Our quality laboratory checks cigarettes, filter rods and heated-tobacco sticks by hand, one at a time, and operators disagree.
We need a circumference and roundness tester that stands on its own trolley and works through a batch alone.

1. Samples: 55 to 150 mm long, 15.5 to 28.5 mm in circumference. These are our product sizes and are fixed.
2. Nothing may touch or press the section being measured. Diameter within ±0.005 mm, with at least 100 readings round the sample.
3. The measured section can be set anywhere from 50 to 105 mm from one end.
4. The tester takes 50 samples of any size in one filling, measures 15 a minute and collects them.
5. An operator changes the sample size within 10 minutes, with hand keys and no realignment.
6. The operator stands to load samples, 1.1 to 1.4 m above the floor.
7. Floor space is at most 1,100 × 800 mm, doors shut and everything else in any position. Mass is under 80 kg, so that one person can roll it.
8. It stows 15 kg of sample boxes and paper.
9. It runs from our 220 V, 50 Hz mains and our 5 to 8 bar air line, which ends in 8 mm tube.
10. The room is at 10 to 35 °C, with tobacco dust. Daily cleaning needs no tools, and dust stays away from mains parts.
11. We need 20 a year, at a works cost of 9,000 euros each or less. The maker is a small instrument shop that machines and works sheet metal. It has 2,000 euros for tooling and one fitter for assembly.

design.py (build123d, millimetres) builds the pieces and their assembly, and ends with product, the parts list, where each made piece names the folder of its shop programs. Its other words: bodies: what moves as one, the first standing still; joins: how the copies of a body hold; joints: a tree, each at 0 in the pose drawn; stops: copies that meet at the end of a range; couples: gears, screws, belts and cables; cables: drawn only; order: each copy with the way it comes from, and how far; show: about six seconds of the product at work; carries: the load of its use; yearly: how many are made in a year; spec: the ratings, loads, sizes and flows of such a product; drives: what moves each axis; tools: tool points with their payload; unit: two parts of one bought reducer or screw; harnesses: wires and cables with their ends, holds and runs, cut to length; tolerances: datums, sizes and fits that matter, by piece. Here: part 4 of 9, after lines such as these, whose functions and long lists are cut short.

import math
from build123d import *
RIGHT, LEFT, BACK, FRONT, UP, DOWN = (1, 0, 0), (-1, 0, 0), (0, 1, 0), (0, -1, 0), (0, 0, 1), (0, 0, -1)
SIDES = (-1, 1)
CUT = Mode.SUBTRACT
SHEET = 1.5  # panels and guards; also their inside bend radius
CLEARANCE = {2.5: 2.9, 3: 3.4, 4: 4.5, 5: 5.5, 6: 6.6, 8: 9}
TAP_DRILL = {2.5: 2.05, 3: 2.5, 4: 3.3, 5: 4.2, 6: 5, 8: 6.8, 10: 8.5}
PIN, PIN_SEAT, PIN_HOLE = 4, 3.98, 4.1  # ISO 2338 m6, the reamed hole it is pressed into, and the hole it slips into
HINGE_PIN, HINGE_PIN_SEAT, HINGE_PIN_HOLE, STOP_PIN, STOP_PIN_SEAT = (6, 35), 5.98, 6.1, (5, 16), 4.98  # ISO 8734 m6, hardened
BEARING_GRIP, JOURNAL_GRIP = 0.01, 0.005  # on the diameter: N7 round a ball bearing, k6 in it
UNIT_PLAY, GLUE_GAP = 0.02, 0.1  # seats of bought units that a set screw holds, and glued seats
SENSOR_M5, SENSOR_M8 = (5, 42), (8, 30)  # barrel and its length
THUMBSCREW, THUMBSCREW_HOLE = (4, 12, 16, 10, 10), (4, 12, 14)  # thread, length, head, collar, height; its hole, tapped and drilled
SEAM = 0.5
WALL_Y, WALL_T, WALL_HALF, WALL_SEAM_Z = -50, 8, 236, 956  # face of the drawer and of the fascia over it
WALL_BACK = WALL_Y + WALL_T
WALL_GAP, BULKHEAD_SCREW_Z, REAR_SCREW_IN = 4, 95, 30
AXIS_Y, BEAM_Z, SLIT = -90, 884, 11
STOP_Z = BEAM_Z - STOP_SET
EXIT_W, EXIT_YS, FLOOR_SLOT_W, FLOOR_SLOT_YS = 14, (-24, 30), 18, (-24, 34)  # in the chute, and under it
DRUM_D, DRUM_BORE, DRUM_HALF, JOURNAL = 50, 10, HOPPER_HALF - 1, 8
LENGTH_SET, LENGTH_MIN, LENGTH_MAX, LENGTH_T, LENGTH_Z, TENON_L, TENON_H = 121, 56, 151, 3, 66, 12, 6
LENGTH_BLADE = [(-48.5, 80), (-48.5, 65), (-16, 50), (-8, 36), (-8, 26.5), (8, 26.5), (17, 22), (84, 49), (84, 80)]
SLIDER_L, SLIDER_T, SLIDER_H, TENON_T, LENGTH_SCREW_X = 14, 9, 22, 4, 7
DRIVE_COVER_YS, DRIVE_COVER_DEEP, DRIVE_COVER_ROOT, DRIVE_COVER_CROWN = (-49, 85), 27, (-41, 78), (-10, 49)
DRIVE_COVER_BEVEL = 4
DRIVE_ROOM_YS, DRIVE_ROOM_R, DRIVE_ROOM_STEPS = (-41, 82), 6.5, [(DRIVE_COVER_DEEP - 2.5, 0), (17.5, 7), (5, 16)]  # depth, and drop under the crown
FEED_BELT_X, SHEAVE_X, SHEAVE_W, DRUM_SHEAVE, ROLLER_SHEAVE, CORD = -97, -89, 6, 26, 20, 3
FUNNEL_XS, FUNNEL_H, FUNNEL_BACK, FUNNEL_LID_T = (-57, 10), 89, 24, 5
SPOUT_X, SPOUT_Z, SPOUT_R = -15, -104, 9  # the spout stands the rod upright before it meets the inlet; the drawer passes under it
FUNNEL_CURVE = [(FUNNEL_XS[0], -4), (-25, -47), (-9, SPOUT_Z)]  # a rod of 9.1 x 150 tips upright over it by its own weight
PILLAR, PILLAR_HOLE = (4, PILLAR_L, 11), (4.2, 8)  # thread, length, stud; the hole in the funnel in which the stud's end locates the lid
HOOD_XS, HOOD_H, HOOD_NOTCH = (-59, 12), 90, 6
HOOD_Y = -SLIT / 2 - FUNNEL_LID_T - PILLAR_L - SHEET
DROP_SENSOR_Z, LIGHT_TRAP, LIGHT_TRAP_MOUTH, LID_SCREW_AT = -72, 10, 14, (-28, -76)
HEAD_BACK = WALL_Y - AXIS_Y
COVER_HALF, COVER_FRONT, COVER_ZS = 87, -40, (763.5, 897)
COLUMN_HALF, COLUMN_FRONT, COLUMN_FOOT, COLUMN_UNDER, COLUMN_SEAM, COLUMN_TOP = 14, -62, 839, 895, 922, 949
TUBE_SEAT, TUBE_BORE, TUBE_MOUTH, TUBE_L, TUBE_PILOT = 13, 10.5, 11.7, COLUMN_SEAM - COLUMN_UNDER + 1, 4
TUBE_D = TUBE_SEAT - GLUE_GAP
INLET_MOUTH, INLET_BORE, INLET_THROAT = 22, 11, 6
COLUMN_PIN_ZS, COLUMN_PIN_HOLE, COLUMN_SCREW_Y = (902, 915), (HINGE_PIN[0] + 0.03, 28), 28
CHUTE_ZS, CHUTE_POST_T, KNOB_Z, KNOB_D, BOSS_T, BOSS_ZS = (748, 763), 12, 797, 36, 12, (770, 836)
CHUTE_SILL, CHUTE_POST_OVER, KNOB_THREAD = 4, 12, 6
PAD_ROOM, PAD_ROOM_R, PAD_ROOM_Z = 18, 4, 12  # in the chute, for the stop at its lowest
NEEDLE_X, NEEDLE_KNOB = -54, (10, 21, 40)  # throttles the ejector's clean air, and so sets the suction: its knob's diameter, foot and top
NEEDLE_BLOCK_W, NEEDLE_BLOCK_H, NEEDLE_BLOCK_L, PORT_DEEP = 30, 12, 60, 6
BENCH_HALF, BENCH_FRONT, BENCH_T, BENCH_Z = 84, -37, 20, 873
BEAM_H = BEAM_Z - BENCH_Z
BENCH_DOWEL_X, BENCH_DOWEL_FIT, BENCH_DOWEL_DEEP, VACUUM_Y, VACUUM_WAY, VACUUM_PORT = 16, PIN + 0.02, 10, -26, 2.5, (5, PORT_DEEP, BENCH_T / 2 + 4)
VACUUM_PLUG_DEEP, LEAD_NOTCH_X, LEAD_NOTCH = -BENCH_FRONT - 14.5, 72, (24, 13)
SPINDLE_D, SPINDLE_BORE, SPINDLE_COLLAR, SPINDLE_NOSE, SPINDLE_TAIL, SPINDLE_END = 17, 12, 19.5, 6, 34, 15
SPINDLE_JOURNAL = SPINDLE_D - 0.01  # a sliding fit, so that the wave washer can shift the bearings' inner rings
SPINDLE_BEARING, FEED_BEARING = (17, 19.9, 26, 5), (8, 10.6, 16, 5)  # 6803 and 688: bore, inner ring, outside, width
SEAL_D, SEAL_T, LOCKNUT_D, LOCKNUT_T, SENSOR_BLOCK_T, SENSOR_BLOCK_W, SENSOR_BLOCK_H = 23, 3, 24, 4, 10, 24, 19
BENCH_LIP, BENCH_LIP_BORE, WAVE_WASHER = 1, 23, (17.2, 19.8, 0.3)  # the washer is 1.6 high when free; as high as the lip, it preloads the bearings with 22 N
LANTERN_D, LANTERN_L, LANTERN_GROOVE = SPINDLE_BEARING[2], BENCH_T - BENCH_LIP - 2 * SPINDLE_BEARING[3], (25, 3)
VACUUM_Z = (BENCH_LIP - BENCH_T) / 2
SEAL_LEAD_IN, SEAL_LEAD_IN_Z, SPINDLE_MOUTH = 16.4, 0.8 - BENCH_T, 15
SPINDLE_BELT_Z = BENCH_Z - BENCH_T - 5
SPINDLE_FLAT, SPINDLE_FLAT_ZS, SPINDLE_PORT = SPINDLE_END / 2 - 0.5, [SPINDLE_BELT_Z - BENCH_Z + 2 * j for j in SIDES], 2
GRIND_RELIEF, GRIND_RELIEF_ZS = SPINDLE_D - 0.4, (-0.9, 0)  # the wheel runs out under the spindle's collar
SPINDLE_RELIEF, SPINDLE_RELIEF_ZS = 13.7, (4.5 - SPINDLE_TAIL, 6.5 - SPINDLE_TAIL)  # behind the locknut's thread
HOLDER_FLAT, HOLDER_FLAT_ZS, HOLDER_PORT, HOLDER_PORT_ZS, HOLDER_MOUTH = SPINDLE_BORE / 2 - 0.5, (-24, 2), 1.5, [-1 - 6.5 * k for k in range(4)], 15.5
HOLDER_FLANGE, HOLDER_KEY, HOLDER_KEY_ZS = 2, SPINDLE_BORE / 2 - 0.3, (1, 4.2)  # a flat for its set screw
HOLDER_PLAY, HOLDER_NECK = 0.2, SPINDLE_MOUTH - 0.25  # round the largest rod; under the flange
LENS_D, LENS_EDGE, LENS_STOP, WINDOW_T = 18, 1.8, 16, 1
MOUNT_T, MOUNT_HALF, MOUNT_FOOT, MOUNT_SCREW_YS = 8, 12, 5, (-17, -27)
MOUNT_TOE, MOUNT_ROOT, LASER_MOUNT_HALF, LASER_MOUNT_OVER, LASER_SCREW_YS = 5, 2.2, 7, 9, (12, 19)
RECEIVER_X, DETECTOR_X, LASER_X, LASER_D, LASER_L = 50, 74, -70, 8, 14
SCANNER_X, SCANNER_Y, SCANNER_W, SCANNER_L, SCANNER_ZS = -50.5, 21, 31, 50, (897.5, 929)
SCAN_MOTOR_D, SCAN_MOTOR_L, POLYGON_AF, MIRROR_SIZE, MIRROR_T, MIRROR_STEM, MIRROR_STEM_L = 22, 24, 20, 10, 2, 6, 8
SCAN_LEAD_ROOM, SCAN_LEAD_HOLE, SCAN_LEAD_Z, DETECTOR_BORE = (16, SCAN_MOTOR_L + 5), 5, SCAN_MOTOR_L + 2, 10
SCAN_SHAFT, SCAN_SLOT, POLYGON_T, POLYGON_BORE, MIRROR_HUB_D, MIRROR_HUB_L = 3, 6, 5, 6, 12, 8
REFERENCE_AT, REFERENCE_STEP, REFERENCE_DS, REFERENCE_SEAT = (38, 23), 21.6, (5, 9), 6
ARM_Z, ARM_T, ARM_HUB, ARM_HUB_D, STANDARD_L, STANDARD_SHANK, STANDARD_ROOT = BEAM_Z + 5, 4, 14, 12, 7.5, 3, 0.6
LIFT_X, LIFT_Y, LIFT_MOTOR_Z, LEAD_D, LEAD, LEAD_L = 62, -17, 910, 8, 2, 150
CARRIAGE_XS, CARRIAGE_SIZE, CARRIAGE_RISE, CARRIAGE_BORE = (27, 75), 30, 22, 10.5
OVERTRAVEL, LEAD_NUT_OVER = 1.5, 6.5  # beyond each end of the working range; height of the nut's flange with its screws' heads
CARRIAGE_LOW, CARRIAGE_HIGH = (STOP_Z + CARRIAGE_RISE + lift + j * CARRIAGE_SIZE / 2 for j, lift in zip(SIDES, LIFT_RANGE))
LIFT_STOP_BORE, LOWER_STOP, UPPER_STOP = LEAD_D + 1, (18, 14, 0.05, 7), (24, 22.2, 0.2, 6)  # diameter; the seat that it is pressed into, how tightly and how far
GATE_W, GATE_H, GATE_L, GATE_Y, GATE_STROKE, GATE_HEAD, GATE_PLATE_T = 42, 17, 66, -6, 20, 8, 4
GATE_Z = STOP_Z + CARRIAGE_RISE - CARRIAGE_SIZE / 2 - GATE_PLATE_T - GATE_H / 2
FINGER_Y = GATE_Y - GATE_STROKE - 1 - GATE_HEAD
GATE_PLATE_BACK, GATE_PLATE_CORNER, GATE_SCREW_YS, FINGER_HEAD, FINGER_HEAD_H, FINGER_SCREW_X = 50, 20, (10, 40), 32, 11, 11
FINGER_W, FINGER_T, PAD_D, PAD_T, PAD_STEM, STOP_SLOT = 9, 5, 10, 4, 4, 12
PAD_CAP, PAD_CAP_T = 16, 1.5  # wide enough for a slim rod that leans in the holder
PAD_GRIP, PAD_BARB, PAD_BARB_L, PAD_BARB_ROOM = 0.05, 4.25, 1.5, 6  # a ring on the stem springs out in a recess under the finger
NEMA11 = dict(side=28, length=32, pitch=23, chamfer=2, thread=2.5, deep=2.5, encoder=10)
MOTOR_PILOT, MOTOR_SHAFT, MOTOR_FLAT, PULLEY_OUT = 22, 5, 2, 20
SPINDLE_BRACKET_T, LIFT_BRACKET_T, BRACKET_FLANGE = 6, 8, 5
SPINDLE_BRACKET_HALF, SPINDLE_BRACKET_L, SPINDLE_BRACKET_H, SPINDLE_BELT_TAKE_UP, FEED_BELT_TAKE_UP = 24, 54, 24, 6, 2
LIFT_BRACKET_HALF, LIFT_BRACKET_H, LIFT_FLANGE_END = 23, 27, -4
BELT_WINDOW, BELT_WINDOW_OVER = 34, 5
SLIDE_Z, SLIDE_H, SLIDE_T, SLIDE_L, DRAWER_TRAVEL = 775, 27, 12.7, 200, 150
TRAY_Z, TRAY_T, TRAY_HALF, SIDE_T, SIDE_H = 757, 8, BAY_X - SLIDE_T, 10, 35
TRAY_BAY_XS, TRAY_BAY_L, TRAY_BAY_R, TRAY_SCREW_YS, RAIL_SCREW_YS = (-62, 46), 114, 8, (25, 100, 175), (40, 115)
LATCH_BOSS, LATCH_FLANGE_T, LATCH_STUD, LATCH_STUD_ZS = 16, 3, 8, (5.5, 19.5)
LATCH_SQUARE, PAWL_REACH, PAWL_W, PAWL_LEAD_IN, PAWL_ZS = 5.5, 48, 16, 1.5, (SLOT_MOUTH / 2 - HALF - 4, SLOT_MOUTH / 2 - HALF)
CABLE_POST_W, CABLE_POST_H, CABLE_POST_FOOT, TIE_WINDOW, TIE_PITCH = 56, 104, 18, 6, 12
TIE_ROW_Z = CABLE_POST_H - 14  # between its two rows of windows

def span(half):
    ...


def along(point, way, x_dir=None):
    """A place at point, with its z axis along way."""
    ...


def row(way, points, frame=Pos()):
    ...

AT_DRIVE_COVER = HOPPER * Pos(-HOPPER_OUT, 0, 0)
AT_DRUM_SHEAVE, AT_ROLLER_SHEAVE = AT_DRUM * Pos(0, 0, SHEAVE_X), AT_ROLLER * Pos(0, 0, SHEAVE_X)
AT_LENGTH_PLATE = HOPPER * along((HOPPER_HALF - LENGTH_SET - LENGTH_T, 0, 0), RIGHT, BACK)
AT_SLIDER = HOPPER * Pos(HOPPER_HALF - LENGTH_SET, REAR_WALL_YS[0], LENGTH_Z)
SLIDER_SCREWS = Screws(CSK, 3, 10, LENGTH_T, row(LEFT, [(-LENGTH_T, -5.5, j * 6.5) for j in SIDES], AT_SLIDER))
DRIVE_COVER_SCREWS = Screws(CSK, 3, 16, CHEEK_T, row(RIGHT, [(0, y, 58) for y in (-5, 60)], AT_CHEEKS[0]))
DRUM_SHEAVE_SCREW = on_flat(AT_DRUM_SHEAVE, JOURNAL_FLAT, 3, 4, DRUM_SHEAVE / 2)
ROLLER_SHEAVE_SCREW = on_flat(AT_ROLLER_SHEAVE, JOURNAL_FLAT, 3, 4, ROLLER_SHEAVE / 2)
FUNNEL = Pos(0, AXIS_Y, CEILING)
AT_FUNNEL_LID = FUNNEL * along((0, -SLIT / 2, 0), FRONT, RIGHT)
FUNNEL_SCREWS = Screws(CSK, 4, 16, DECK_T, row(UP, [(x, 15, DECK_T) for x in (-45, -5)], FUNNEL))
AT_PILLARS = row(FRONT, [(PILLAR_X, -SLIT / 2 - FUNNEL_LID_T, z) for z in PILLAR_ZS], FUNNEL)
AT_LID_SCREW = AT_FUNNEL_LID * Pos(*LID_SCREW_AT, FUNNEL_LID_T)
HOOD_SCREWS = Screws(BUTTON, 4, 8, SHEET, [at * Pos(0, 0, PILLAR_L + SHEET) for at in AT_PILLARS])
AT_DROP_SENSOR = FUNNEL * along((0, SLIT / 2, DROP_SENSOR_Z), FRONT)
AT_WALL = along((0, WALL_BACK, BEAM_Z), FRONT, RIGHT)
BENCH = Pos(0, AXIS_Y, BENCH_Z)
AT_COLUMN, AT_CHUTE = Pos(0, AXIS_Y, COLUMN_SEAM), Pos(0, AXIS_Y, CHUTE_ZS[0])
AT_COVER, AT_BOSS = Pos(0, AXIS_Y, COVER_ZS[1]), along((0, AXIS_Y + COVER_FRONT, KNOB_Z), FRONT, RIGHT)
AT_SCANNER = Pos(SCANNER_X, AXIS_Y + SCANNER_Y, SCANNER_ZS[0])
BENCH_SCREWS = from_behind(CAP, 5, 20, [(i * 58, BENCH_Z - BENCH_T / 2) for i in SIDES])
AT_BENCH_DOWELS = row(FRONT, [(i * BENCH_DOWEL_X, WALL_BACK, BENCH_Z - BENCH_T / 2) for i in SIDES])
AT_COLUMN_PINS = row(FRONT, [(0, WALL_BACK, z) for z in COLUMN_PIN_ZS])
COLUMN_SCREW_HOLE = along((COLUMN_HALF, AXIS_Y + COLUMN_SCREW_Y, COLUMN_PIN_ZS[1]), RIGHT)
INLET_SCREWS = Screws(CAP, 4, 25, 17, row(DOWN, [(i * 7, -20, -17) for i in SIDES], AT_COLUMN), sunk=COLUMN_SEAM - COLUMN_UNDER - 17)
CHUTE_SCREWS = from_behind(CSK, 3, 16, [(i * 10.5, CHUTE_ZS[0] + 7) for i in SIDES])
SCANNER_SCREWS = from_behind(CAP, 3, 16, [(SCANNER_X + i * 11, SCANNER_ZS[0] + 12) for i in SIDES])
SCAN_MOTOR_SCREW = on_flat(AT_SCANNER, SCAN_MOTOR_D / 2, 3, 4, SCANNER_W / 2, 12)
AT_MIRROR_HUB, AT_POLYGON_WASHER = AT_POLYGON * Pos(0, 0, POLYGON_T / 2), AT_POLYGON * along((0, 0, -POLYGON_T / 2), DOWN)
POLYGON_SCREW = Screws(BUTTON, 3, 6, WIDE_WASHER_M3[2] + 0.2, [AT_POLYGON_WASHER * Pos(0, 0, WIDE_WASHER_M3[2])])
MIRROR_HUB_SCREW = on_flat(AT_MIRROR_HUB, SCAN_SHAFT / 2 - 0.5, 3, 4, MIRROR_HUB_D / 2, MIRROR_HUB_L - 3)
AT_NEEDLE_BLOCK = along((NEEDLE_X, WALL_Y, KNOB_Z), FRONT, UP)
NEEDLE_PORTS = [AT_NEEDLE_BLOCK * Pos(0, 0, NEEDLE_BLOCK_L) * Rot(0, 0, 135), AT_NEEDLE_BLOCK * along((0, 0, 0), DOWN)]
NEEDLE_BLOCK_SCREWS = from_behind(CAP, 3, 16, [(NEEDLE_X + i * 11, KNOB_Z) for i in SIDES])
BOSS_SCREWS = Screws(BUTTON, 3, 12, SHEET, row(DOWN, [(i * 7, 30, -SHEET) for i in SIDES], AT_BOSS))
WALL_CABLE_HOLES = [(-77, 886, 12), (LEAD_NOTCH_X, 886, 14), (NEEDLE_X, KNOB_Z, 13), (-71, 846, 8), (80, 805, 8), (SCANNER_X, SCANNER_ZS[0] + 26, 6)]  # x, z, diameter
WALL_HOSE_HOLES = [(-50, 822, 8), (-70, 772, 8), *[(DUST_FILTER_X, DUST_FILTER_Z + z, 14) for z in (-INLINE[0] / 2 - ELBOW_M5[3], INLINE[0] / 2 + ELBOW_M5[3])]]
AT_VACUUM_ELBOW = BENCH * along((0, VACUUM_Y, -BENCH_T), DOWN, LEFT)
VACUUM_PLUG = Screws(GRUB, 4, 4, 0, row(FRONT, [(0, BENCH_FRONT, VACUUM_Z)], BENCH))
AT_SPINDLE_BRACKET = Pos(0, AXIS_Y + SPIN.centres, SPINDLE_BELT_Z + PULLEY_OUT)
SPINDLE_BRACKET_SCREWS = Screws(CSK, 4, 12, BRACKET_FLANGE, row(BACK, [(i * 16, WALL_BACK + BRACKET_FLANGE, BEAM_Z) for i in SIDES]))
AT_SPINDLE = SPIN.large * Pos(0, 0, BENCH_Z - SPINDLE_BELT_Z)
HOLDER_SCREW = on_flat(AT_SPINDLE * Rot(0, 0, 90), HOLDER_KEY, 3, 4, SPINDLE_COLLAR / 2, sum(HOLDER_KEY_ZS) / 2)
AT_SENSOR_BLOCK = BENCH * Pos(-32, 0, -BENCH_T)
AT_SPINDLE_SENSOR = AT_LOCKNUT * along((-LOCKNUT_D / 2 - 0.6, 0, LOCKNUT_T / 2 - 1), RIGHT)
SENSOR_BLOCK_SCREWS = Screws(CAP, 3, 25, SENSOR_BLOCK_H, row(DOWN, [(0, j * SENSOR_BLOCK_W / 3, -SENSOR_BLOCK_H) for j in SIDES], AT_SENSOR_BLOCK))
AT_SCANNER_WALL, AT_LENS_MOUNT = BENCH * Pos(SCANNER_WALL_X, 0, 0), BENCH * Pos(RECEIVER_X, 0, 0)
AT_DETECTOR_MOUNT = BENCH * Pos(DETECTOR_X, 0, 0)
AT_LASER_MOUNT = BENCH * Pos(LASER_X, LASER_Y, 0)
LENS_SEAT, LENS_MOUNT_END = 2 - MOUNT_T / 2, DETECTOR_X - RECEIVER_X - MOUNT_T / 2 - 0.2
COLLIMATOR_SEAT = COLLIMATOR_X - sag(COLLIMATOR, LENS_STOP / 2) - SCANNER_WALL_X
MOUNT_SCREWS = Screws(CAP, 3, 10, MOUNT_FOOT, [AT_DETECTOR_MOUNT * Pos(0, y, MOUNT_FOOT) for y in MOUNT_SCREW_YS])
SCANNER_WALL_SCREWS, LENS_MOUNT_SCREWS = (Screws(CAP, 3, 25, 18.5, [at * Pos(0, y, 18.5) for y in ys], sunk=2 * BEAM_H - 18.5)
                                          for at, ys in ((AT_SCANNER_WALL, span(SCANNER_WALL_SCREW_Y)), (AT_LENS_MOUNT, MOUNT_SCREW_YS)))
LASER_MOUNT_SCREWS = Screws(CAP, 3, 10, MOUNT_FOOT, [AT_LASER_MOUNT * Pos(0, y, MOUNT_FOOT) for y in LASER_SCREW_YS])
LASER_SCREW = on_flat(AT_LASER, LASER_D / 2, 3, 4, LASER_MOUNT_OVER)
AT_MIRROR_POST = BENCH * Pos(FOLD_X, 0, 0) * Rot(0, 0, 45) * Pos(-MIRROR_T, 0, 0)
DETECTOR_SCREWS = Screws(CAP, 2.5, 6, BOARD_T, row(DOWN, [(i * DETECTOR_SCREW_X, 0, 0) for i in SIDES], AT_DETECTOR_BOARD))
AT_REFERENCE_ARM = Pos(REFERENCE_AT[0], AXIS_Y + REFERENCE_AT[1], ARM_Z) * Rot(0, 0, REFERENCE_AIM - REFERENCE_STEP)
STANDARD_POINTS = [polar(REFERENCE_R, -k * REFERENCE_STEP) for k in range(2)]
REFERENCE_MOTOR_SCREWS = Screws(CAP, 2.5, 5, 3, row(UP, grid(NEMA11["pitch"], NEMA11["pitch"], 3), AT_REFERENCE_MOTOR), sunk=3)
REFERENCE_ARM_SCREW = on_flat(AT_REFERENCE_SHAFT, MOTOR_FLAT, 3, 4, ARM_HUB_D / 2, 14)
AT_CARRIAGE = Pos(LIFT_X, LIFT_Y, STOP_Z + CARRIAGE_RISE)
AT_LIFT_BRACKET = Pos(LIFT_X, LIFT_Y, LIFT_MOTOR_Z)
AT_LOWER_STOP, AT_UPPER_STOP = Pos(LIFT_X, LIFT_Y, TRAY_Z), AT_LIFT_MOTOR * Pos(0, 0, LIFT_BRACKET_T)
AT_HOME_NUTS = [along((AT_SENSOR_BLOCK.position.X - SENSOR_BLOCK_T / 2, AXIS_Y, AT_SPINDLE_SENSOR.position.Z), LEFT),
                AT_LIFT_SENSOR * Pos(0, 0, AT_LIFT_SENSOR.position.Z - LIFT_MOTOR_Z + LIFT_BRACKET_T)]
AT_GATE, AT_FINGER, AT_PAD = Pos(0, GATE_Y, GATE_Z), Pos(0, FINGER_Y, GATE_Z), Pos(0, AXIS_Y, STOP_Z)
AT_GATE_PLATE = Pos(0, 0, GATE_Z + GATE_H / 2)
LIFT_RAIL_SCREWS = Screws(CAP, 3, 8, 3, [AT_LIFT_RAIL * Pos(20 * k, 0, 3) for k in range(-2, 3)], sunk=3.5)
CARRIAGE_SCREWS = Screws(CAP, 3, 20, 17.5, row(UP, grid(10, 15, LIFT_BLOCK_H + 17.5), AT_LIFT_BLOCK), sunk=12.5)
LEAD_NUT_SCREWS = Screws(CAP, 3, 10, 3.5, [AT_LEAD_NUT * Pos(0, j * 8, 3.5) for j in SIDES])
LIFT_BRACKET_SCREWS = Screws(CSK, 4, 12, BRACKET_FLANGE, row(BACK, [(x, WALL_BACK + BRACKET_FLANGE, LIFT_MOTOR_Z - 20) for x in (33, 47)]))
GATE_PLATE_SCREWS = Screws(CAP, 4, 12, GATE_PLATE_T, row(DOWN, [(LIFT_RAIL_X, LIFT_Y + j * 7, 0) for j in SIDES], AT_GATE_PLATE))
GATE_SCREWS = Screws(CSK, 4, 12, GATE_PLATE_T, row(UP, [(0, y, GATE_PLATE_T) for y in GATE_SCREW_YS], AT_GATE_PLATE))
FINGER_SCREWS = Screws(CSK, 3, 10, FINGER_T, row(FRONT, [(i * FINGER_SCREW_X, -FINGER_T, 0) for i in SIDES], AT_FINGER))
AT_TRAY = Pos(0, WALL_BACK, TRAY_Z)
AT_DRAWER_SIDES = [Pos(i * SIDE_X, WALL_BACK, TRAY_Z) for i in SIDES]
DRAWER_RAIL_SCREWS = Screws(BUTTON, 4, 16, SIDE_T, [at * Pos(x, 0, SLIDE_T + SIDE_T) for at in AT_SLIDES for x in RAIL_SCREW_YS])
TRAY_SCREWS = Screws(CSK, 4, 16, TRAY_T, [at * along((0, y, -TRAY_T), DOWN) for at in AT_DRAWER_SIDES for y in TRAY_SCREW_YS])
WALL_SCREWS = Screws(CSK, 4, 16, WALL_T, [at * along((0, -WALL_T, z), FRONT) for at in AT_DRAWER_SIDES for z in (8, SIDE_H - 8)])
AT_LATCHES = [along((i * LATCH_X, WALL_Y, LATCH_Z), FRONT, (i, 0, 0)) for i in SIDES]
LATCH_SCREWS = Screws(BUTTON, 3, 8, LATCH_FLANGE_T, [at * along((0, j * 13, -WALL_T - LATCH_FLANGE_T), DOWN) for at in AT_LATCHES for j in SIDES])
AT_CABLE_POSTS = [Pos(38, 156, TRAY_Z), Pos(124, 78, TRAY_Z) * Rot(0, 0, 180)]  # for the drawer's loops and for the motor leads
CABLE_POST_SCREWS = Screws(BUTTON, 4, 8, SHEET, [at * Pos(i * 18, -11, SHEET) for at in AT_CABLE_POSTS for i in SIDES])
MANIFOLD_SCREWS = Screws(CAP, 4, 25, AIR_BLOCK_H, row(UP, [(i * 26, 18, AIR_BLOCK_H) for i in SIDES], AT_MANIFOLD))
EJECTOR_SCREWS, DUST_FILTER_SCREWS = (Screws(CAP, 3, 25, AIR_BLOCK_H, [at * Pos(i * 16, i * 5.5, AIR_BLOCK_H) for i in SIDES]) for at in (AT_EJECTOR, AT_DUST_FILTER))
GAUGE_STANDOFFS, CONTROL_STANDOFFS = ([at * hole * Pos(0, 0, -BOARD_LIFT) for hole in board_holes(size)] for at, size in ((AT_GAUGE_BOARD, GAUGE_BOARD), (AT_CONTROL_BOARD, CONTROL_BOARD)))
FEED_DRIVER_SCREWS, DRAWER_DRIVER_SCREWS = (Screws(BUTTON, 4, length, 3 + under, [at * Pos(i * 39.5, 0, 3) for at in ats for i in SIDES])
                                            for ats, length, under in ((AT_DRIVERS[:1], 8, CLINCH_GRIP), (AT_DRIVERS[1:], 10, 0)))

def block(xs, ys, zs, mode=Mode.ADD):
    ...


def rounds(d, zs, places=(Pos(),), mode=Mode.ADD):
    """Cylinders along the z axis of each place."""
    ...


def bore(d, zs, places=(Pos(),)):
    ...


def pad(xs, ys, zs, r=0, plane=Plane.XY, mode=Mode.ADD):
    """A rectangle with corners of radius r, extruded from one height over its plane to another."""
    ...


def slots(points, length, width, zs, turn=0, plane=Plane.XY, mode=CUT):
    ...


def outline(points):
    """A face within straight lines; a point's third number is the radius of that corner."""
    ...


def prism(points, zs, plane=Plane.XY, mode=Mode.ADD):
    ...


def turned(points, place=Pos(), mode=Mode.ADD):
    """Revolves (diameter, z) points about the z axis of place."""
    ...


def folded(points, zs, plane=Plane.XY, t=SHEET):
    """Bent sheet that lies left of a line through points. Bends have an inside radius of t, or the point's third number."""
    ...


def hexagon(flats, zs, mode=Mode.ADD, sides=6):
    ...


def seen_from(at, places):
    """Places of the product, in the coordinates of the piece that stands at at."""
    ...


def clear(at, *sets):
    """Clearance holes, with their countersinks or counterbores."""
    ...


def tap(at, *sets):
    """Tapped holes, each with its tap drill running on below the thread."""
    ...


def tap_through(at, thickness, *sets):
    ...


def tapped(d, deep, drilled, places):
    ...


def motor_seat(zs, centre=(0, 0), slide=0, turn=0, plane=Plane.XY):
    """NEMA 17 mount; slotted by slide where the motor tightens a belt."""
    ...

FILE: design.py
def sheave(pitch, at, screw):
    with BuildPart() as wheel:
        rounds(pitch, span(SHEAVE_W / 2))
        Torus(pitch / 2, CORD / 2, mode=CUT)
        bore(JOURNAL, span(SHEAVE_W / 2))
        tap(at, screw)
    return wheel.part


def make_drum_sheave():
    return sheave(DRUM_SHEAVE, AT_DRUM_SHEAVE, DRUM_SHEAVE_SCREW)


def make_roller_sheave():
    return sheave(ROLLER_SHEAVE, AT_ROLLER_SHEAVE, ROLLER_SHEAVE_SCREW)


def make_drive_cover():
    (front, rear), (low, high), deep = DRIVE_COVER_YS, DRIVE_COVER_CROWN, DRIVE_COVER_DEEP
    section = [(0, DRIVE_COVER_ROOT[0]), (0, DRIVE_COVER_ROOT[1]), (-1, DRIVE_COVER_ROOT[1]), (-deep, high), (-deep, low), (-1, DRIVE_COVER_ROOT[0])]
    with BuildPart() as cover:
        prism(section, (-rear, -front), Plane.XZ)
        prism([(-deep, front), (DRIVE_COVER_BEVEL - deep, front), (-deep, front + DRIVE_COVER_BEVEL)], DRIVE_COVER_ROOT, mode=CUT)
        for floor, drop in DRIVE_ROOM_STEPS:  # room for belts and pulleys
            pad(DRIVE_ROOM_YS, (low - drop, high), (-floor, 0), DRIVE_ROOM_R, Plane.YZ, CUT)
        tap(AT_DRIVE_COVER, DRIVE_COVER_SCREWS)
    return cover.part


def make_length_plate():
    with BuildPart() as plate:
        prism([(*corner, 2) for corner in LENGTH_BLADE], (0, LENGTH_T))
        clear(AT_LENGTH_PLATE, SLIDER_SCREWS)
    return plate.part


def make_length_slider():  # its tenon runs in the slot of the hopper's back
    with BuildPart() as slider:
        block((0, SLIDER_L), (-SLIDER_T, 0), span(SLIDER_H / 2))
        slots([(LENGTH_SCREW_X, 0)], TENON_L, TENON_H - 0.2, (-TENON_T, 0), plane=Plane.XZ, mode=Mode.ADD)
        bore(4, (-SLIDER_T, TENON_T), [along((LENGTH_SCREW_X, 0, 0), BACK)])  # M4 for the thumbscrew
        tap(AT_SLIDER, SLIDER_SCREWS)
    return slider.part


# Funnel
def funnel_side(top):
    left, right = FUNNEL_XS
    return [(left, top), (left, -FUNNEL_H, 2), (SPOUT_X, -FUNNEL_H, SPOUT_R), (SPOUT_X, SPOUT_Z, 2), (right, SPOUT_Z, 2), (right, top)]

def make_funnel():
    with BuildPart() as funnel:
        prism(funnel_side(0), (-FUNNEL_BACK, SLIT / 2), Plane.XZ)
        with BuildSketch(Plane.XZ):
            with BuildLine():
                ThreePointArc(*FUNNEL_CURVE)
                Polyline(FUNNEL_CURVE[2], (SLIT / 2, SPOUT_Z), (SLIT / 2, 0), (FUNNEL_XS[0], 0), FUNNEL_CURVE[0])
            make_face()
        extrude(amount=SLIT / 2, both=True, mode=CUT)
        tap(FUNNEL, FUNNEL_SCREWS)
        tapped(*THUMBSCREW_HOLE, seen_from(FUNNEL, [AT_LID_SCREW * Pos(0, 0, -FUNNEL_LID_T)]))
        bore(PILLAR_HOLE[0], (-FUNNEL_LID_T - PILLAR_HOLE[1], 0), seen_from(FUNNEL, AT_PILLARS))
        bore(SENSOR_M8[0], (-FUNNEL_BACK, 0), seen_from(FUNNEL, [AT_DROP_SENSOR]))  # M8 x 1
    return funnel.part


def make_funnel_lid():  # one thumbscrew frees it, with the hood on it, to clear a jam
    with BuildPart() as lid:
        prism(funnel_side(-SEAM), (0, FUNNEL_LID_T))
        bore(CLEARANCE[THUMBSCREW[0]], (0, FUNNEL_LID_T), [Pos(*LID_SCREW_AT)])
        bore(PILLAR[0], (-FUNNEL_LID_T, 0), seen_from(AT_FUNNEL_LID, AT_PILLARS))  # M4
        with Locations(along((0, DROP_SENSOR_Z, 0), DOWN)):  # with no rod there, the drop sensor's light leaves by this hole
            CounterSinkHole(LIGHT_TRAP / 2, LIGHT_TRAP_MOUTH / 2, FUNNEL_LID_T, 90)
    return lid.part


def make_funnel_hood():
    (left, right), back = HOOD_XS, HEAD_BACK - SEAM
    with BuildPart() as hood:
        folded([(left, back), (left, HOOD_Y), (right, HOOD_Y), (right, -SLIT / 2 - FUNNEL_LID_T)], (-HOOD_H, -SEAM))  # its right side ends at the lid
        block((left, left + SHEET), span(SLIT / 2 + 1), (-HOOD_NOTCH, 0), CUT)  # the rod comes in here
        clear(FUNNEL, HOOD_SCREWS)
    return hood.part


# Drawer
def make_drawer_front():
    belt, low, half = SPINDLE_BELT_Z - BEAM_Z, CHUTE_ZS[0] + CHUTE_SILL - BEAM_Z, STOP_SLOT / 2
    step, top = STOP_Z - PAD_T - BEAM_Z, belt + BELT_WINDOW_OVER
    window = [(half, low, 2), (half, step), (BELT_WINDOW / 2, step, 3), (BELT_WINDOW / 2, top, 3)]  # for the stop finger, its pad and the belt
    with BuildPart() as wall:
        pad(span(WALL_HALF), (CHUTE_ZS[0] - BEAM_Z, WALL_SEAM_Z - WALL_GAP / 2 - BEAM_Z), (0, WALL_T), 1)
        prism(window + [(-x, *rest) for x, *rest in window[::-1]], (0, WALL_T), mode=CUT)
        for x, z, d in WALL_CABLE_HOLES + WALL_HOSE_HOLES:
            bore(d, (0, WALL_T), [Pos(x, z - BEAM_Z)])
        clear(AT_WALL, BENCH_SCREWS, CHUTE_SCREWS, SCANNER_SCREWS, NEEDLE_BLOCK_SCREWS, WALL_SCREWS)
        tap_through(AT_WALL, WALL_T, SPINDLE_BRACKET_SCREWS, LIFT_BRACKET_SCREWS, LIFT_RAIL_SCREWS, DUST_FILTER_SCREWS, LATCH_SCREWS)
        bore(PIN_SEAT, (0, WALL_T), seen_from(AT_WALL, AT_BENCH_DOWELS))
        bore(HINGE_PIN_SEAT, (0, WALL_T), seen_from(AT_WALL, AT_COLUMN_PINS))
        bore(LATCH_BOSS + 0.5, (-WALL_T, 0), seen_from(AT_WALL, AT_LATCHES))
    return wall.part


def make_drawer_plate():
    with BuildPart() as plate:
        pad(span(TRAY_HALF), (0, SLIDE_L), (-TRAY_T, 0), 2)
        pad(TRAY_BAY_XS, span(TRAY_BAY_L), (-TRAY_T, 0), TRAY_BAY_R, mode=CUT)  # the height stop dips through here
        clear(AT_TRAY, TRAY_SCREWS)
        tap_through(AT_TRAY, TRAY_T, DRAWER_DRIVER_SCREWS, CABLE_POST_SCREWS, MANIFOLD_SCREWS, EJECTOR_SCREWS)
        bore(3, (-TRAY_T, 0), seen_from(AT_TRAY, GAUGE_STANDOFFS))
        bore(LOWER_STOP[1], (-TRAY_T, 0), seen_from(AT_TRAY, [AT_LOWER_STOP]))
    return plate.part


def make_drawer_side():
    with BuildPart() as side:
        block(span(SIDE_T / 2), (0, SLIDE_L), (0, SIDE_H))
        tap(AT_DRAWER_SIDES[0], TRAY_SCREWS, WALL_SCREWS)
        clear(AT_DRAWER_SIDES[0], DRAWER_RAIL_SCREWS)
    return side.part


def make_cable_post():  # ties pass through neighbouring windows
    with BuildPart() as post:
        folded([(-CABLE_POST_FOOT, 0), (0, 0), (0, CABLE_POST_H)], span(CABLE_POST_W / 2), Plane.YZ)
        with BuildSketch(Plane.XZ), Locations((0, TIE_ROW_Z)), GridLocations(TIE_PITCH, TIE_PITCH, 4, 2):
            RectangleRounded(TIE_WINDOW, TIE_WINDOW, 1)
        extrude(amount=SHEET, mode=CUT)
        fillet(post.edges().filter_by(Axis.Y).group_by(Axis.Z)[-1], 4)
        clear(AT_CABLE_POSTS[0], CABLE_POST_SCREWS)
    return post.part


def make_latch_pawl():  # turns into the slot of the upright; its bevelled tip draws the drawer home
    half = PAWL_W / 2
    side = [(0, half), (PAWL_REACH - half / 2, half), (PAWL_REACH, half / 2)]
    with BuildPart() as pawl:
        prism(side + [(x, -y) for x, y in side[::-1]], PAWL_ZS)
        rounds(PAWL_W, PAWL_ZS)
        chamfer(pawl.edges().group_by(Axis.Z)[-1].sort_by(Axis.X)[-3:], PAWL_LEAD_IN)
        hexagon(LATCH_SQUARE + 0.25, PAWL_ZS, CUT, sides=4)
    return pawl.part


# Measuring head
def make_gauge_bench():  # carries the spindle and both halves of the laser gauge
    (x, y), room = REFERENCE_AT, NEMA11["side"] / 2 + 1
    with BuildPart() as bench:
        block(span(BENCH_HALF), (BENCH_FRONT, HEAD_BACK), (-BENCH_T, 0))
        bore(SPINDLE_BEARING[2] - BEARING_GRIP, (BENCH_LIP - BENCH_T, 0))  # two bearings 6803
        bore(BENCH_LIP_BORE, (-BENCH_T, 0))
        bore(TAP_DRILL[VACUUM_PLUG.d], (-VACUUM_PLUG_DEEP, 0), seen_from(BENCH, VACUUM_PLUG.places))
        bore(VACUUM_WAY, (BENCH_FRONT, 0), seen_from(BENCH, VACUUM_PLUG.places))  # opens between the seals
        tapped(*VACUUM_PORT, seen_from(BENCH, [AT_VACUUM_ELBOW]))
        pad((x - room, x + room), (y - room, HEAD_BACK + 5), (-BENCH_T, -REFERENCE_SEAT), 3.5, mode=CUT)
        bore(MOTOR_PILOT + 0.2, (-REFERENCE_SEAT, 0), [Pos(x, y)])
        slots([(LEAD_NOTCH_X, HEAD_BACK)], *LEAD_NOTCH, (-BENCH_T, 0), 90)  # motor leads
        bore(MIRROR_STEM, (-MIRROR_STEM_L - 1, 0), seen_from(BENCH, [AT_MIRROR_POST]))
        bore(BENCH_DOWEL_FIT, (WALL_T, WALL_T + BENCH_DOWEL_DEEP), seen_from(BENCH, AT_BENCH_DOWELS))
        clear(BENCH, REFERENCE_MOTOR_SCREWS)
        tap(BENCH, BENCH_SCREWS, SCANNER_WALL_SCREWS, LENS_MOUNT_SCREWS, MOUNT_SCREWS, LASER_MOUNT_SCREWS, SENSOR_BLOCK_SCREWS, VACUUM_PLUG)
    return bench.part


def make_lantern_ring():  # spaces the outer rings of the spindle's bearings; it holds the seals and lets the vacuum in between them
    with BuildPart() as ring:
        rounds(LANTERN_D, span(LANTERN_L / 2))
        bore(LANTERN_D, span(LANTERN_GROOVE[1] / 2))
        rounds(LANTERN_GROOVE[0], span(LANTERN_L / 2))
        bore(SEAL_D, span(LANTERN_L / 2))
        bore(VACUUM_WAY, (0, LANTERN_D), [along((0, 0, 0), FRONT)])
    return ring.part


def make_spindle():  # the locknut clamps the pulley against its shoulder, and does not load the bearings
    with BuildPart() as spindle:
        turned([(SPINDLE_BORE, -SPINDLE_TAIL), (SPINDLE_END - 1, -SPINDLE_TAIL), (SPINDLE_END, 0.5 - SPINDLE_TAIL), (SPINDLE_END, -BENCH_T), (SEAL_LEAD_IN, -BENCH_T),
                (SPINDLE_JOURNAL, SEAL_LEAD_IN_Z), (SPINDLE_JOURNAL, 0), (SPINDLE_COLLAR, 0), (SPINDLE_COLLAR, SPINDLE_NOSE), (SPINDLE_MOUTH, SPINDLE_NOSE),
                (SPINDLE_BORE, SPINDLE_NOSE - (SPINDLE_MOUTH - SPINDLE_BORE) / 2)])  # M15 x 1 at the tail
        for d, (low, high) in ((SPINDLE_RELIEF, SPINDLE_RELIEF_ZS), (GRIND_RELIEF, GRIND_RELIEF_ZS)):
            turned([(d, low), (d, high), (SPINDLE_COLLAR, high), (SPINDLE_COLLAR, low)], mode=CUT)
        bore(SPINDLE_PORT, (0, SPINDLE_D), [along((0, 0, VACUUM_Z), RIGHT)])  # vacuum port between the seals
        block((SPINDLE_FLAT, SPINDLE_D), span(5), SPINDLE_FLAT_ZS, CUT)
        tap(AT_SPINDLE, HOLDER_SCREW)
    return spindle.part


def make_suction_holder(size):  # a row of ports holds a rod of up to that diameter; with the guide column off, it lifts out of the spindle
    top, foot, seat, way = SPINDLE_NOSE + HOLDER_FLANGE, 1 - SPINDLE_TAIL, SPINDLE_BORE - 0.05, size + HOLDER_PLAY
    with BuildPart() as holder:
        turned([(way, foot), (seat - 0.6, foot), (seat, foot + 1), (seat, SPINDLE_NOSE - (HOLDER_NECK - seat) / 2), (HOLDER_NECK, SPINDLE_NOSE), (SPINDLE_COLLAR, SPINDLE_NOSE),
                (SPINDLE_COLLAR, top), (HOLDER_MOUTH, top), (way, top - (HOLDER_MOUTH - way) / 2)])
        block((HOLDER_FLAT, SPINDLE_BORE), span(5), HOLDER_FLAT_ZS, CUT)  # joins the ports to the spindle's
        block(span(5), (HOLDER_KEY, SPINDLE_BORE), HOLDER_KEY_ZS, CUT)
        bore(HOLDER_PORT, (0, SPINDLE_BORE), [along((0, 0, z), RIGHT) for z in HOLDER_PORT_ZS])
    return holder.part


def make_needle_block():  # leads the ejector's air forward to its needle valve
    with BuildPart() as feed:
        block(span(NEEDLE_BLOCK_H / 2), span(NEEDLE_BLOCK_W / 2), (0, NEEDLE_BLOCK_L))
        bore(TAP_DRILL[5], (0, NEEDLE_BLOCK_L))
        bore(5, (-PORT_DEEP, 0), seen_from(AT_NEEDLE_BLOCK, NEEDLE_PORTS))  # M5
        tap(AT_NEEDLE_BLOCK, NEEDLE_BLOCK_SCREWS)
    return feed.part


def make_sensor_block():
    with BuildPart() as holder:
        block(span(SENSOR_BLOCK_T / 2), span(SENSOR_BLOCK_W / 2), (-SENSOR_BLOCK_H, 0))
        bore(SENSOR_M5[0], (-SENSOR_M5[1], 0), seen_from(AT_SENSOR_BLOCK, [AT_SPINDLE_SENSOR]))  # M5 x 0.5
        clear(AT_SENSOR_BLOCK, SENSOR_BLOCK_SCREWS)
    return holder.part


def make_scanner_wall():  # with the cover it shuts laser, polygon and mirror off from the rod's dust; its window lies flush, to be wiped
    beam = [along((0, 0, BEAM_H), RIGHT)]
    with BuildPart() as wall:
        block(span(MOUNT_T / 2), (BENCH_FRONT - 1, HEAD_BACK - SEAM), (0, 2 * BEAM_H))
        bore(LENS_STOP, span(MOUNT_T / 2), beam)
        for seat in ((-MOUNT_T / 2, COLLIMATOR_SEAT), (MOUNT_T / 2 - WINDOW_T, MOUNT_T / 2)):
            bore(LENS_D + GLUE_GAP, seat, beam)
        clear(AT_SCANNER_WALL, SCANNER_WALL_SCREWS)
    return wall.part


def make_lens_mount():  # encloses the light's way from the receiver lens to the detector
    with BuildPart() as mount:
        block((-MOUNT_T / 2, LENS_MOUNT_END), (MOUNT_SCREW_YS[1] - MOUNT_TOE, MOUNT_HALF), (0, 2 * BEAM_H))
        bore(LENS_STOP, span(MOUNT_T / 2), [along((0, 0, BEAM_H), RIGHT)])
        bore(LENS_D + GLUE_GAP, (LENS_SEAT, LENS_MOUNT_END), [along((0, 0, BEAM_H), RIGHT)])
        clear(AT_LENS_MOUNT, LENS_MOUNT_SCREWS)
    return mount.part


def make_detector_mount():
    toe = MOUNT_SCREW_YS[1] - MOUNT_TOE
    with BuildPart() as mount:
        prism([(toe, 0), (MOUNT_HALF, 0), (MOUNT_HALF, 2 * BEAM_H), (-MOUNT_HALF, 2 * BEAM_H), (-MOUNT_HALF, MOUNT_FOOT, MOUNT_ROOT), (toe, MOUNT_FOOT)], span(MOUNT_T / 2), Plane.YZ)
        clear(AT_DETECTOR_MOUNT, MOUNT_SCREWS)
        bore(DETECTOR_BORE, span(MOUNT_T / 2), [along((0, 0, BEAM_H), RIGHT)])
        tap_through(AT_DETECTOR_MOUNT, MOUNT_T, DETECTOR_SCREWS)
    return mount.part


def make_laser_mount():
    half, toe, top = LASER_MOUNT_HALF, LASER_SCREW_YS[1] + MOUNT_TOE, BEAM_H + LASER_MOUNT_OVER
    with BuildPart() as mount:
        prism([(-half, 0), (toe, 0), (toe, MOUNT_FOOT), (half, MOUNT_FOOT, MOUNT_ROOT), (half, top), (-half, top)], span(MOUNT_T / 2), Plane.YZ)
        bore(LASER_D + UNIT_PLAY, span(MOUNT_T / 2), [along((0, 0, BEAM_H), RIGHT)])
        clear(AT_LASER_MOUNT, LASER_MOUNT_SCREWS)
        tap(AT_LASER_MOUNT, LASER_SCREW)
    return mount.part


def make_mirror_post():
    with BuildPart() as post:
        rounds(MIRROR_SIZE, (0, BEAM_H + MIRROR_SIZE / 2))
        rounds(MIRROR_STEM - 0.05, (-MIRROR_STEM_L, 0))
        block((0, MIRROR_SIZE), span(MIRROR_SIZE), (BEAM_H - MIRROR_SIZE / 2, BEAM_H + MIRROR_SIZE), CUT)
    return post.part


def make_scanner_housing():
    back = HEAD_BACK - SCANNER_Y
    with BuildPart() as housing:
        block(span(SCANNER_W / 2), (back - SCANNER_L, back), (0, SCANNER_ZS[1] - SCANNER_ZS[0]))
        chamfer(housing.faces().sort_by(Axis.Y)[0].edges(), 1)
        bore(SCAN_MOTOR_D + UNIT_PLAY, (0, SCAN_MOTOR_L))
        bore(SCAN_LEAD_ROOM[0], (0, SCAN_LEAD_ROOM[1]))
        bore(SCAN_LEAD_HOLE, (0, back), [along((0, 0, SCAN_LEAD_Z), BACK)])
        tap(AT_SCANNER, SCANNER_SCREWS, SCAN_MOTOR_SCREW)
    return housing.part


def make_mirror_hub():  # the polygon is clamped against its shoulder
    foot = 0.2 - POLYGON_T
    with BuildPart() as hub:
        rounds(MIRROR_HUB_D, (0, MIRROR_HUB_L))
        rounds(POLYGON_BORE - 0.03, (foot, 0))
        bore(SCAN_SHAFT + UNIT_PLAY, (foot + POLYGON_SCREW.tapped, MIRROR_HUB_L))
        tap(AT_MIRROR_HUB, POLYGON_SCREW, MIRROR_HUB_SCREW)
    return hub.part


def make_reference_arm():  # swings either standard into the beam
    with BuildPart() as arm:
        with BuildSketch():
            add(outline([(0, 0), *STANDARD_POINTS]))
            offset(amount=ARM_HUB_D / 2)
        extrude(amount=ARM_T)
        rounds(ARM_HUB_D, (-ARM_HUB, 0))
        bore(MOTOR_SHAFT + UNIT_PLAY, (-ARM_HUB, ARM_T))
        with Locations(*row(DOWN, STANDARD_POINTS)):
            CounterSinkHole(STANDARD_SHANK / 2, STANDARD_SHANK / 2 + STANDARD_ROOT, ARM_T, 90)
        tap(AT_REFERENCE_ARM, REFERENCE_ARM_SCREW)
    return arm.part


def standard(d):
    with BuildPart() as pin:
        rounds(d, (-STANDARD_L, 0))
        rounds(STANDARD_SHANK - 0.03, (0, ARM_T))
        chamfer(pin.edges().group_by(Axis.Z)[0] + pin.edges().group_by(Axis.Z)[-1], 0.3)
        fillet(pin.edges().filter_by(GeomType.CIRCLE).sort_by_distance((0, 0, 0))[0], STANDARD_ROOT)
    return pin.part


def make_small_standard():
    return standard(REFERENCE_DS[0])


def make_large_standard():
    return standard(REFERENCE_DS[1])


def make_guide_column():  # a thumbscrew locks it on two dowels, off which it pulls to the front
    under, foot, nose = COLUMN_UNDER - COLUMN_SEAM, COLUMN_FOOT - COLUMN_SEAM, BENCH_FRONT - 1
    with BuildPart() as column:
        prism([(COLUMN_FRONT, 0), (COLUMN_FRONT, foot), (nose, foot), (nose, under, 5), (HEAD_BACK, under), (HEAD_BACK, 0)], span(COLUMN_HALF), Plane.YZ)
        chamfer(column.faces().sort_by(Axis.Y)[0].edges(), 1)
        bore(TUBE_SEAT, (under, 0))
        bore(COLUMN_PIN_HOLE[0], (WALL_T, WALL_T + COLUMN_PIN_HOLE[1]), seen_from(AT_COLUMN, AT_COLUMN_PINS))
        tapped(*THUMBSCREW_HOLE, seen_from(AT_COLUMN, [COLUMN_SCREW_HOLE]))
        clear(AT_COLUMN, INLET_SCREWS)
    return column.part


def make_inlet_block():
    high = COLUMN_TOP - COLUMN_SEAM
    with BuildPart() as inlet:
        block(span(COLUMN_HALF), (COLUMN_FRONT, HEAD_BACK), (0, high))
        chamfer(inlet.faces().sort_by(Axis.Y)[0].edges(), 1)
        turned([(0, 0), (INLET_BORE, 0), (INLET_BORE, INLET_THROAT), (INLET_MOUTH, high), (0, high)], mode=CUT)
        bore(TUBE_SEAT, (0, TUBE_PILOT))  # the drop tube centres it
        tap(AT_COLUMN, INLET_SCREWS)
    return inlet.part


def make_drop_tube():  # its mouth is wider than the inlet's throat, so that no rod meets a ledge
    throat = TUBE_PILOT - (TUBE_MOUTH - TUBE_BORE) / 2 / math.tan(math.radians(30))
    with BuildPart() as tube:
        turned([(TUBE_BORE, -TUBE_L), (TUBE_D, -TUBE_L), (TUBE_D, TUBE_PILOT), (TUBE_MOUTH, TUBE_PILOT), (TUBE_BORE, throat)])
    return tube.part


def make_exit_chute():
    high, post, knob = CHUTE_ZS[1] - CHUTE_ZS[0], COVER_FRONT + SHEET, KNOB_Z - CHUTE_ZS[0]
    with BuildPart() as chute:
        block(span(COLUMN_HALF), (COLUMN_FRONT, HEAD_BACK), (0, high))
        chamfer(chute.faces().sort_by(Axis.Y)[0].edges(), 1)
        block(span(COLUMN_HALF), (post, post + CHUTE_POST_T), (high, knob + CHUTE_POST_OVER))  # takes the cover's knob
        bore(KNOB_THREAD, (-CHUTE_POST_T, 0), [along((0, post, knob), FRONT)])
        pad(span(EXIT_W / 2), EXIT_YS, (0, high), 4.5, mode=CUT)
        pad(span(PAD_ROOM / 2), (-PAD_ROOM / 2, EXIT_YS[1]), (PAD_ROOM_Z, high), PAD_ROOM_R, mode=CUT)
        block(span(STOP_SLOT / 2), (0, HEAD_BACK), (CHUTE_SILL, high), CUT)
        tap(AT_CHUTE, CHUTE_SCREWS)
    return chute.part


def make_gauge_cover():
    foot, bend, back = COVER_ZS[0] - COVER_ZS[1], 2 * SHEET + 0.5, HEAD_BACK - SEAM
    with BuildPart() as cover:
        folded([(-COVER_HALF, back), (-COVER_HALF, COVER_FRONT), (COVER_HALF, COVER_FRONT), (COVER_HALF, back)], (foot, -bend))
        folded([(back, 0), (COVER_FRONT, 0), (COVER_FRONT, foot)], span(COVER_HALF - bend), Plane.YZ)
        block(span(COVER_HALF), (COVER_FRONT + bend, back), (-SHEET, 0))  # top and sides close the corners
        for i in SIDES:
            block((i * COVER_HALF, i * (COVER_HALF - SHEET)), (COVER_FRONT + bend, back), (-bend, -SHEET - 0.2))
        block(span(COLUMN_HALF + 0.3), (COVER_FRONT, back), (COLUMN_FOOT - 0.3 - COVER_ZS[1], 0), CUT)
        slots([(SCANNER_X, HEAD_BACK)], 2 * (HEAD_BACK - SCANNER_Y) + SCAN_SLOT, SCAN_SLOT, (-SHEET, 0), 90)  # passes the scanner's shaft
        bore(CLEARANCE[KNOB_THREAD], (-SHEET, 0), seen_from(AT_COVER, [AT_BOSS]))
        bore(NEEDLE_KNOB[0] + 1, (0, NEEDLE_KNOB[2]), seen_from(AT_COVER, NEEDLE_PORTS[:1]))
        clear(AT_COVER, BOSS_SCREWS)
    return cover.part


def make_cover_boss():
    with BuildPart() as boss:
        block(span(COLUMN_HALF), [z - KNOB_Z for z in BOSS_ZS], (0, BOSS_T))
        chamfer(boss.faces().sort_by(Axis.Z)[-1].edges(), 1)
        bore(CLEARANCE[KNOB_THREAD], (0, BOSS_T))
        tap_through(AT_BOSS, BOSS_T, BOSS_SCREWS)
    return boss.part


def make_spindle_motor_bracket():
    wall = WALL_BACK - AT_SPINDLE_BRACKET.position.Y
    with BuildPart() as bracket:
        block(span(SPINDLE_BRACKET_HALF), (wall, wall + SPINDLE_BRACKET_L), (-SPINDLE_BRACKET_T, 0))
        block(span(SPINDLE_BRACKET_HALF), (wall, wall + BRACKET_FLANGE), (0, SPINDLE_BRACKET_H))
        motor_seat((-SPINDLE_BRACKET_T, 0), slide=SPINDLE_BELT_TAKE_UP, turn=90)
        clear(AT_SPINDLE_BRACKET, SPINDLE_BRACKET_SCREWS)
    return bracket.part


# Height stop
def make_lift_motor_bracket():
    wall, left = WALL_BACK - LIFT_Y, CARRIAGE_XS[0] - LIFT_X
    with BuildPart() as bracket:
        block((left, LIFT_BRACKET_HALF), (wall, LIFT_BRACKET_HALF), (-LIFT_BRACKET_T, 0))
        block((left, LIFT_FLANGE_END), (wall, wall + BRACKET_FLANGE), (-LIFT_BRACKET_H, -LIFT_BRACKET_T))
        motor_seat((-LIFT_BRACKET_T, 0))
        bore(SENSOR_M5[0], (-LIFT_BRACKET_T, 0), seen_from(AT_LIFT_BRACKET, AT_HOME_NUTS[1:]))  # M5 x 0.5
        clear(AT_LIFT_BRACKET, LIFT_BRACKET_SCREWS)
    return bracket.part

def make_stop_carriage():
    with BuildPart() as carriage:
        block([x - LIFT_X for x in CARRIAGE_XS], span(CARRIAGE_SIZE / 2), span(CARRIAGE_SIZE / 2))
        bore(CARRIAGE_BORE, span(CARRIAGE_SIZE / 2))
        clear(AT_CARRIAGE, CARRIAGE_SCREWS)
        tap(AT_CARRIAGE, LEAD_NUT_SCREWS, GATE_PLATE_SCREWS)
    return carriage.part


def lift_stop(d, seat, grip, deep, high):
    """A sleeve round the lead screw: it takes the motor's whole thrust in line, and so puts no moment on the guide block."""
    with BuildPart() as sleeve:
        rounds(d, (0, high))
        rounds(seat + grip, (-deep, 0))
        chamfer(sleeve.edges().group_by(Axis.Z)[0], 0.5)
        bore(LIFT_STOP_BORE, (-deep, high))
    return sleeve.part


def make_lower_lift_stop():
    return lift_stop(*LOWER_STOP, CARRIAGE_LOW - TRAY_Z)


def make_upper_lift_stop():
    return lift_stop(*UPPER_STOP, AT_UPPER_STOP.position.Z - CARRIAGE_HIGH - LEAD_NUT_OVER)


def make_cylinder_plate():
    left, step, right, front = -GATE_W / 2, CARRIAGE_XS[0], LIFT_X - 10, LIFT_Y - CARRIAGE_SIZE / 2
    corners = [(left, GATE_Y + 2), (step, GATE_Y + 2), (step, front), (right, front), (right, GATE_PLATE_CORNER), (GATE_PLATE_CORNER, GATE_PLATE_BACK), (left, GATE_PLATE_BACK)]
    with BuildPart() as plate:
        prism([(*corner, 3) for corner in corners], (0, GATE_PLATE_T))
        clear(AT_GATE_PLATE, GATE_PLATE_SCREWS, GATE_SCREWS)
    return plate.part


def make_stop_finger():
    top, reach, half = STOP_Z - PAD_T - GATE_Z, AXIS_Y - FINGER_Y, FINGER_W / 2
    with BuildPart() as finger:
        block(span(FINGER_HEAD / 2), (-FINGER_T, 0), span(FINGER_HEAD_H / 2))
        side = [(2 * half, 0), (2 * half, -FINGER_T), (half, -FINGER_T, 2.5), (half, reach - PAD_D / 2, 4)]
        prism(side + [(-x, *rest) for x, *rest in side[::-1]], (top - FINGER_T, top))
        bore(PAD_STEM, (top - FINGER_T, top), [Pos(0, reach)])
        bore(PAD_BARB_ROOM, (0, PAD_BARB_L), [Pos(0, reach, top - FINGER_T)])
        clear(AT_FINGER, FINGER_SCREWS)
    return finger.part


def make_stop_pad():
    tip, stem = -PAD_T - FINGER_T, PAD_STEM + PAD_GRIP
    with BuildPart() as button:
        turned([(0, tip), (PAD_STEM - 0.4, tip), (PAD_BARB, tip + 1), (PAD_BARB, tip + PAD_BARB_L), (stem, tip + PAD_BARB_L), (stem, -PAD_T),
                (PAD_D, -PAD_T), (PAD_D, -PAD_CAP_T), (PAD_CAP, -PAD_CAP_T), (PAD_CAP, 0), (0, 0)])
        chamfer(button.edges().filter_by(GeomType.CIRCLE).group_by(Axis.Z)[-1], 0.3)
    return button.part
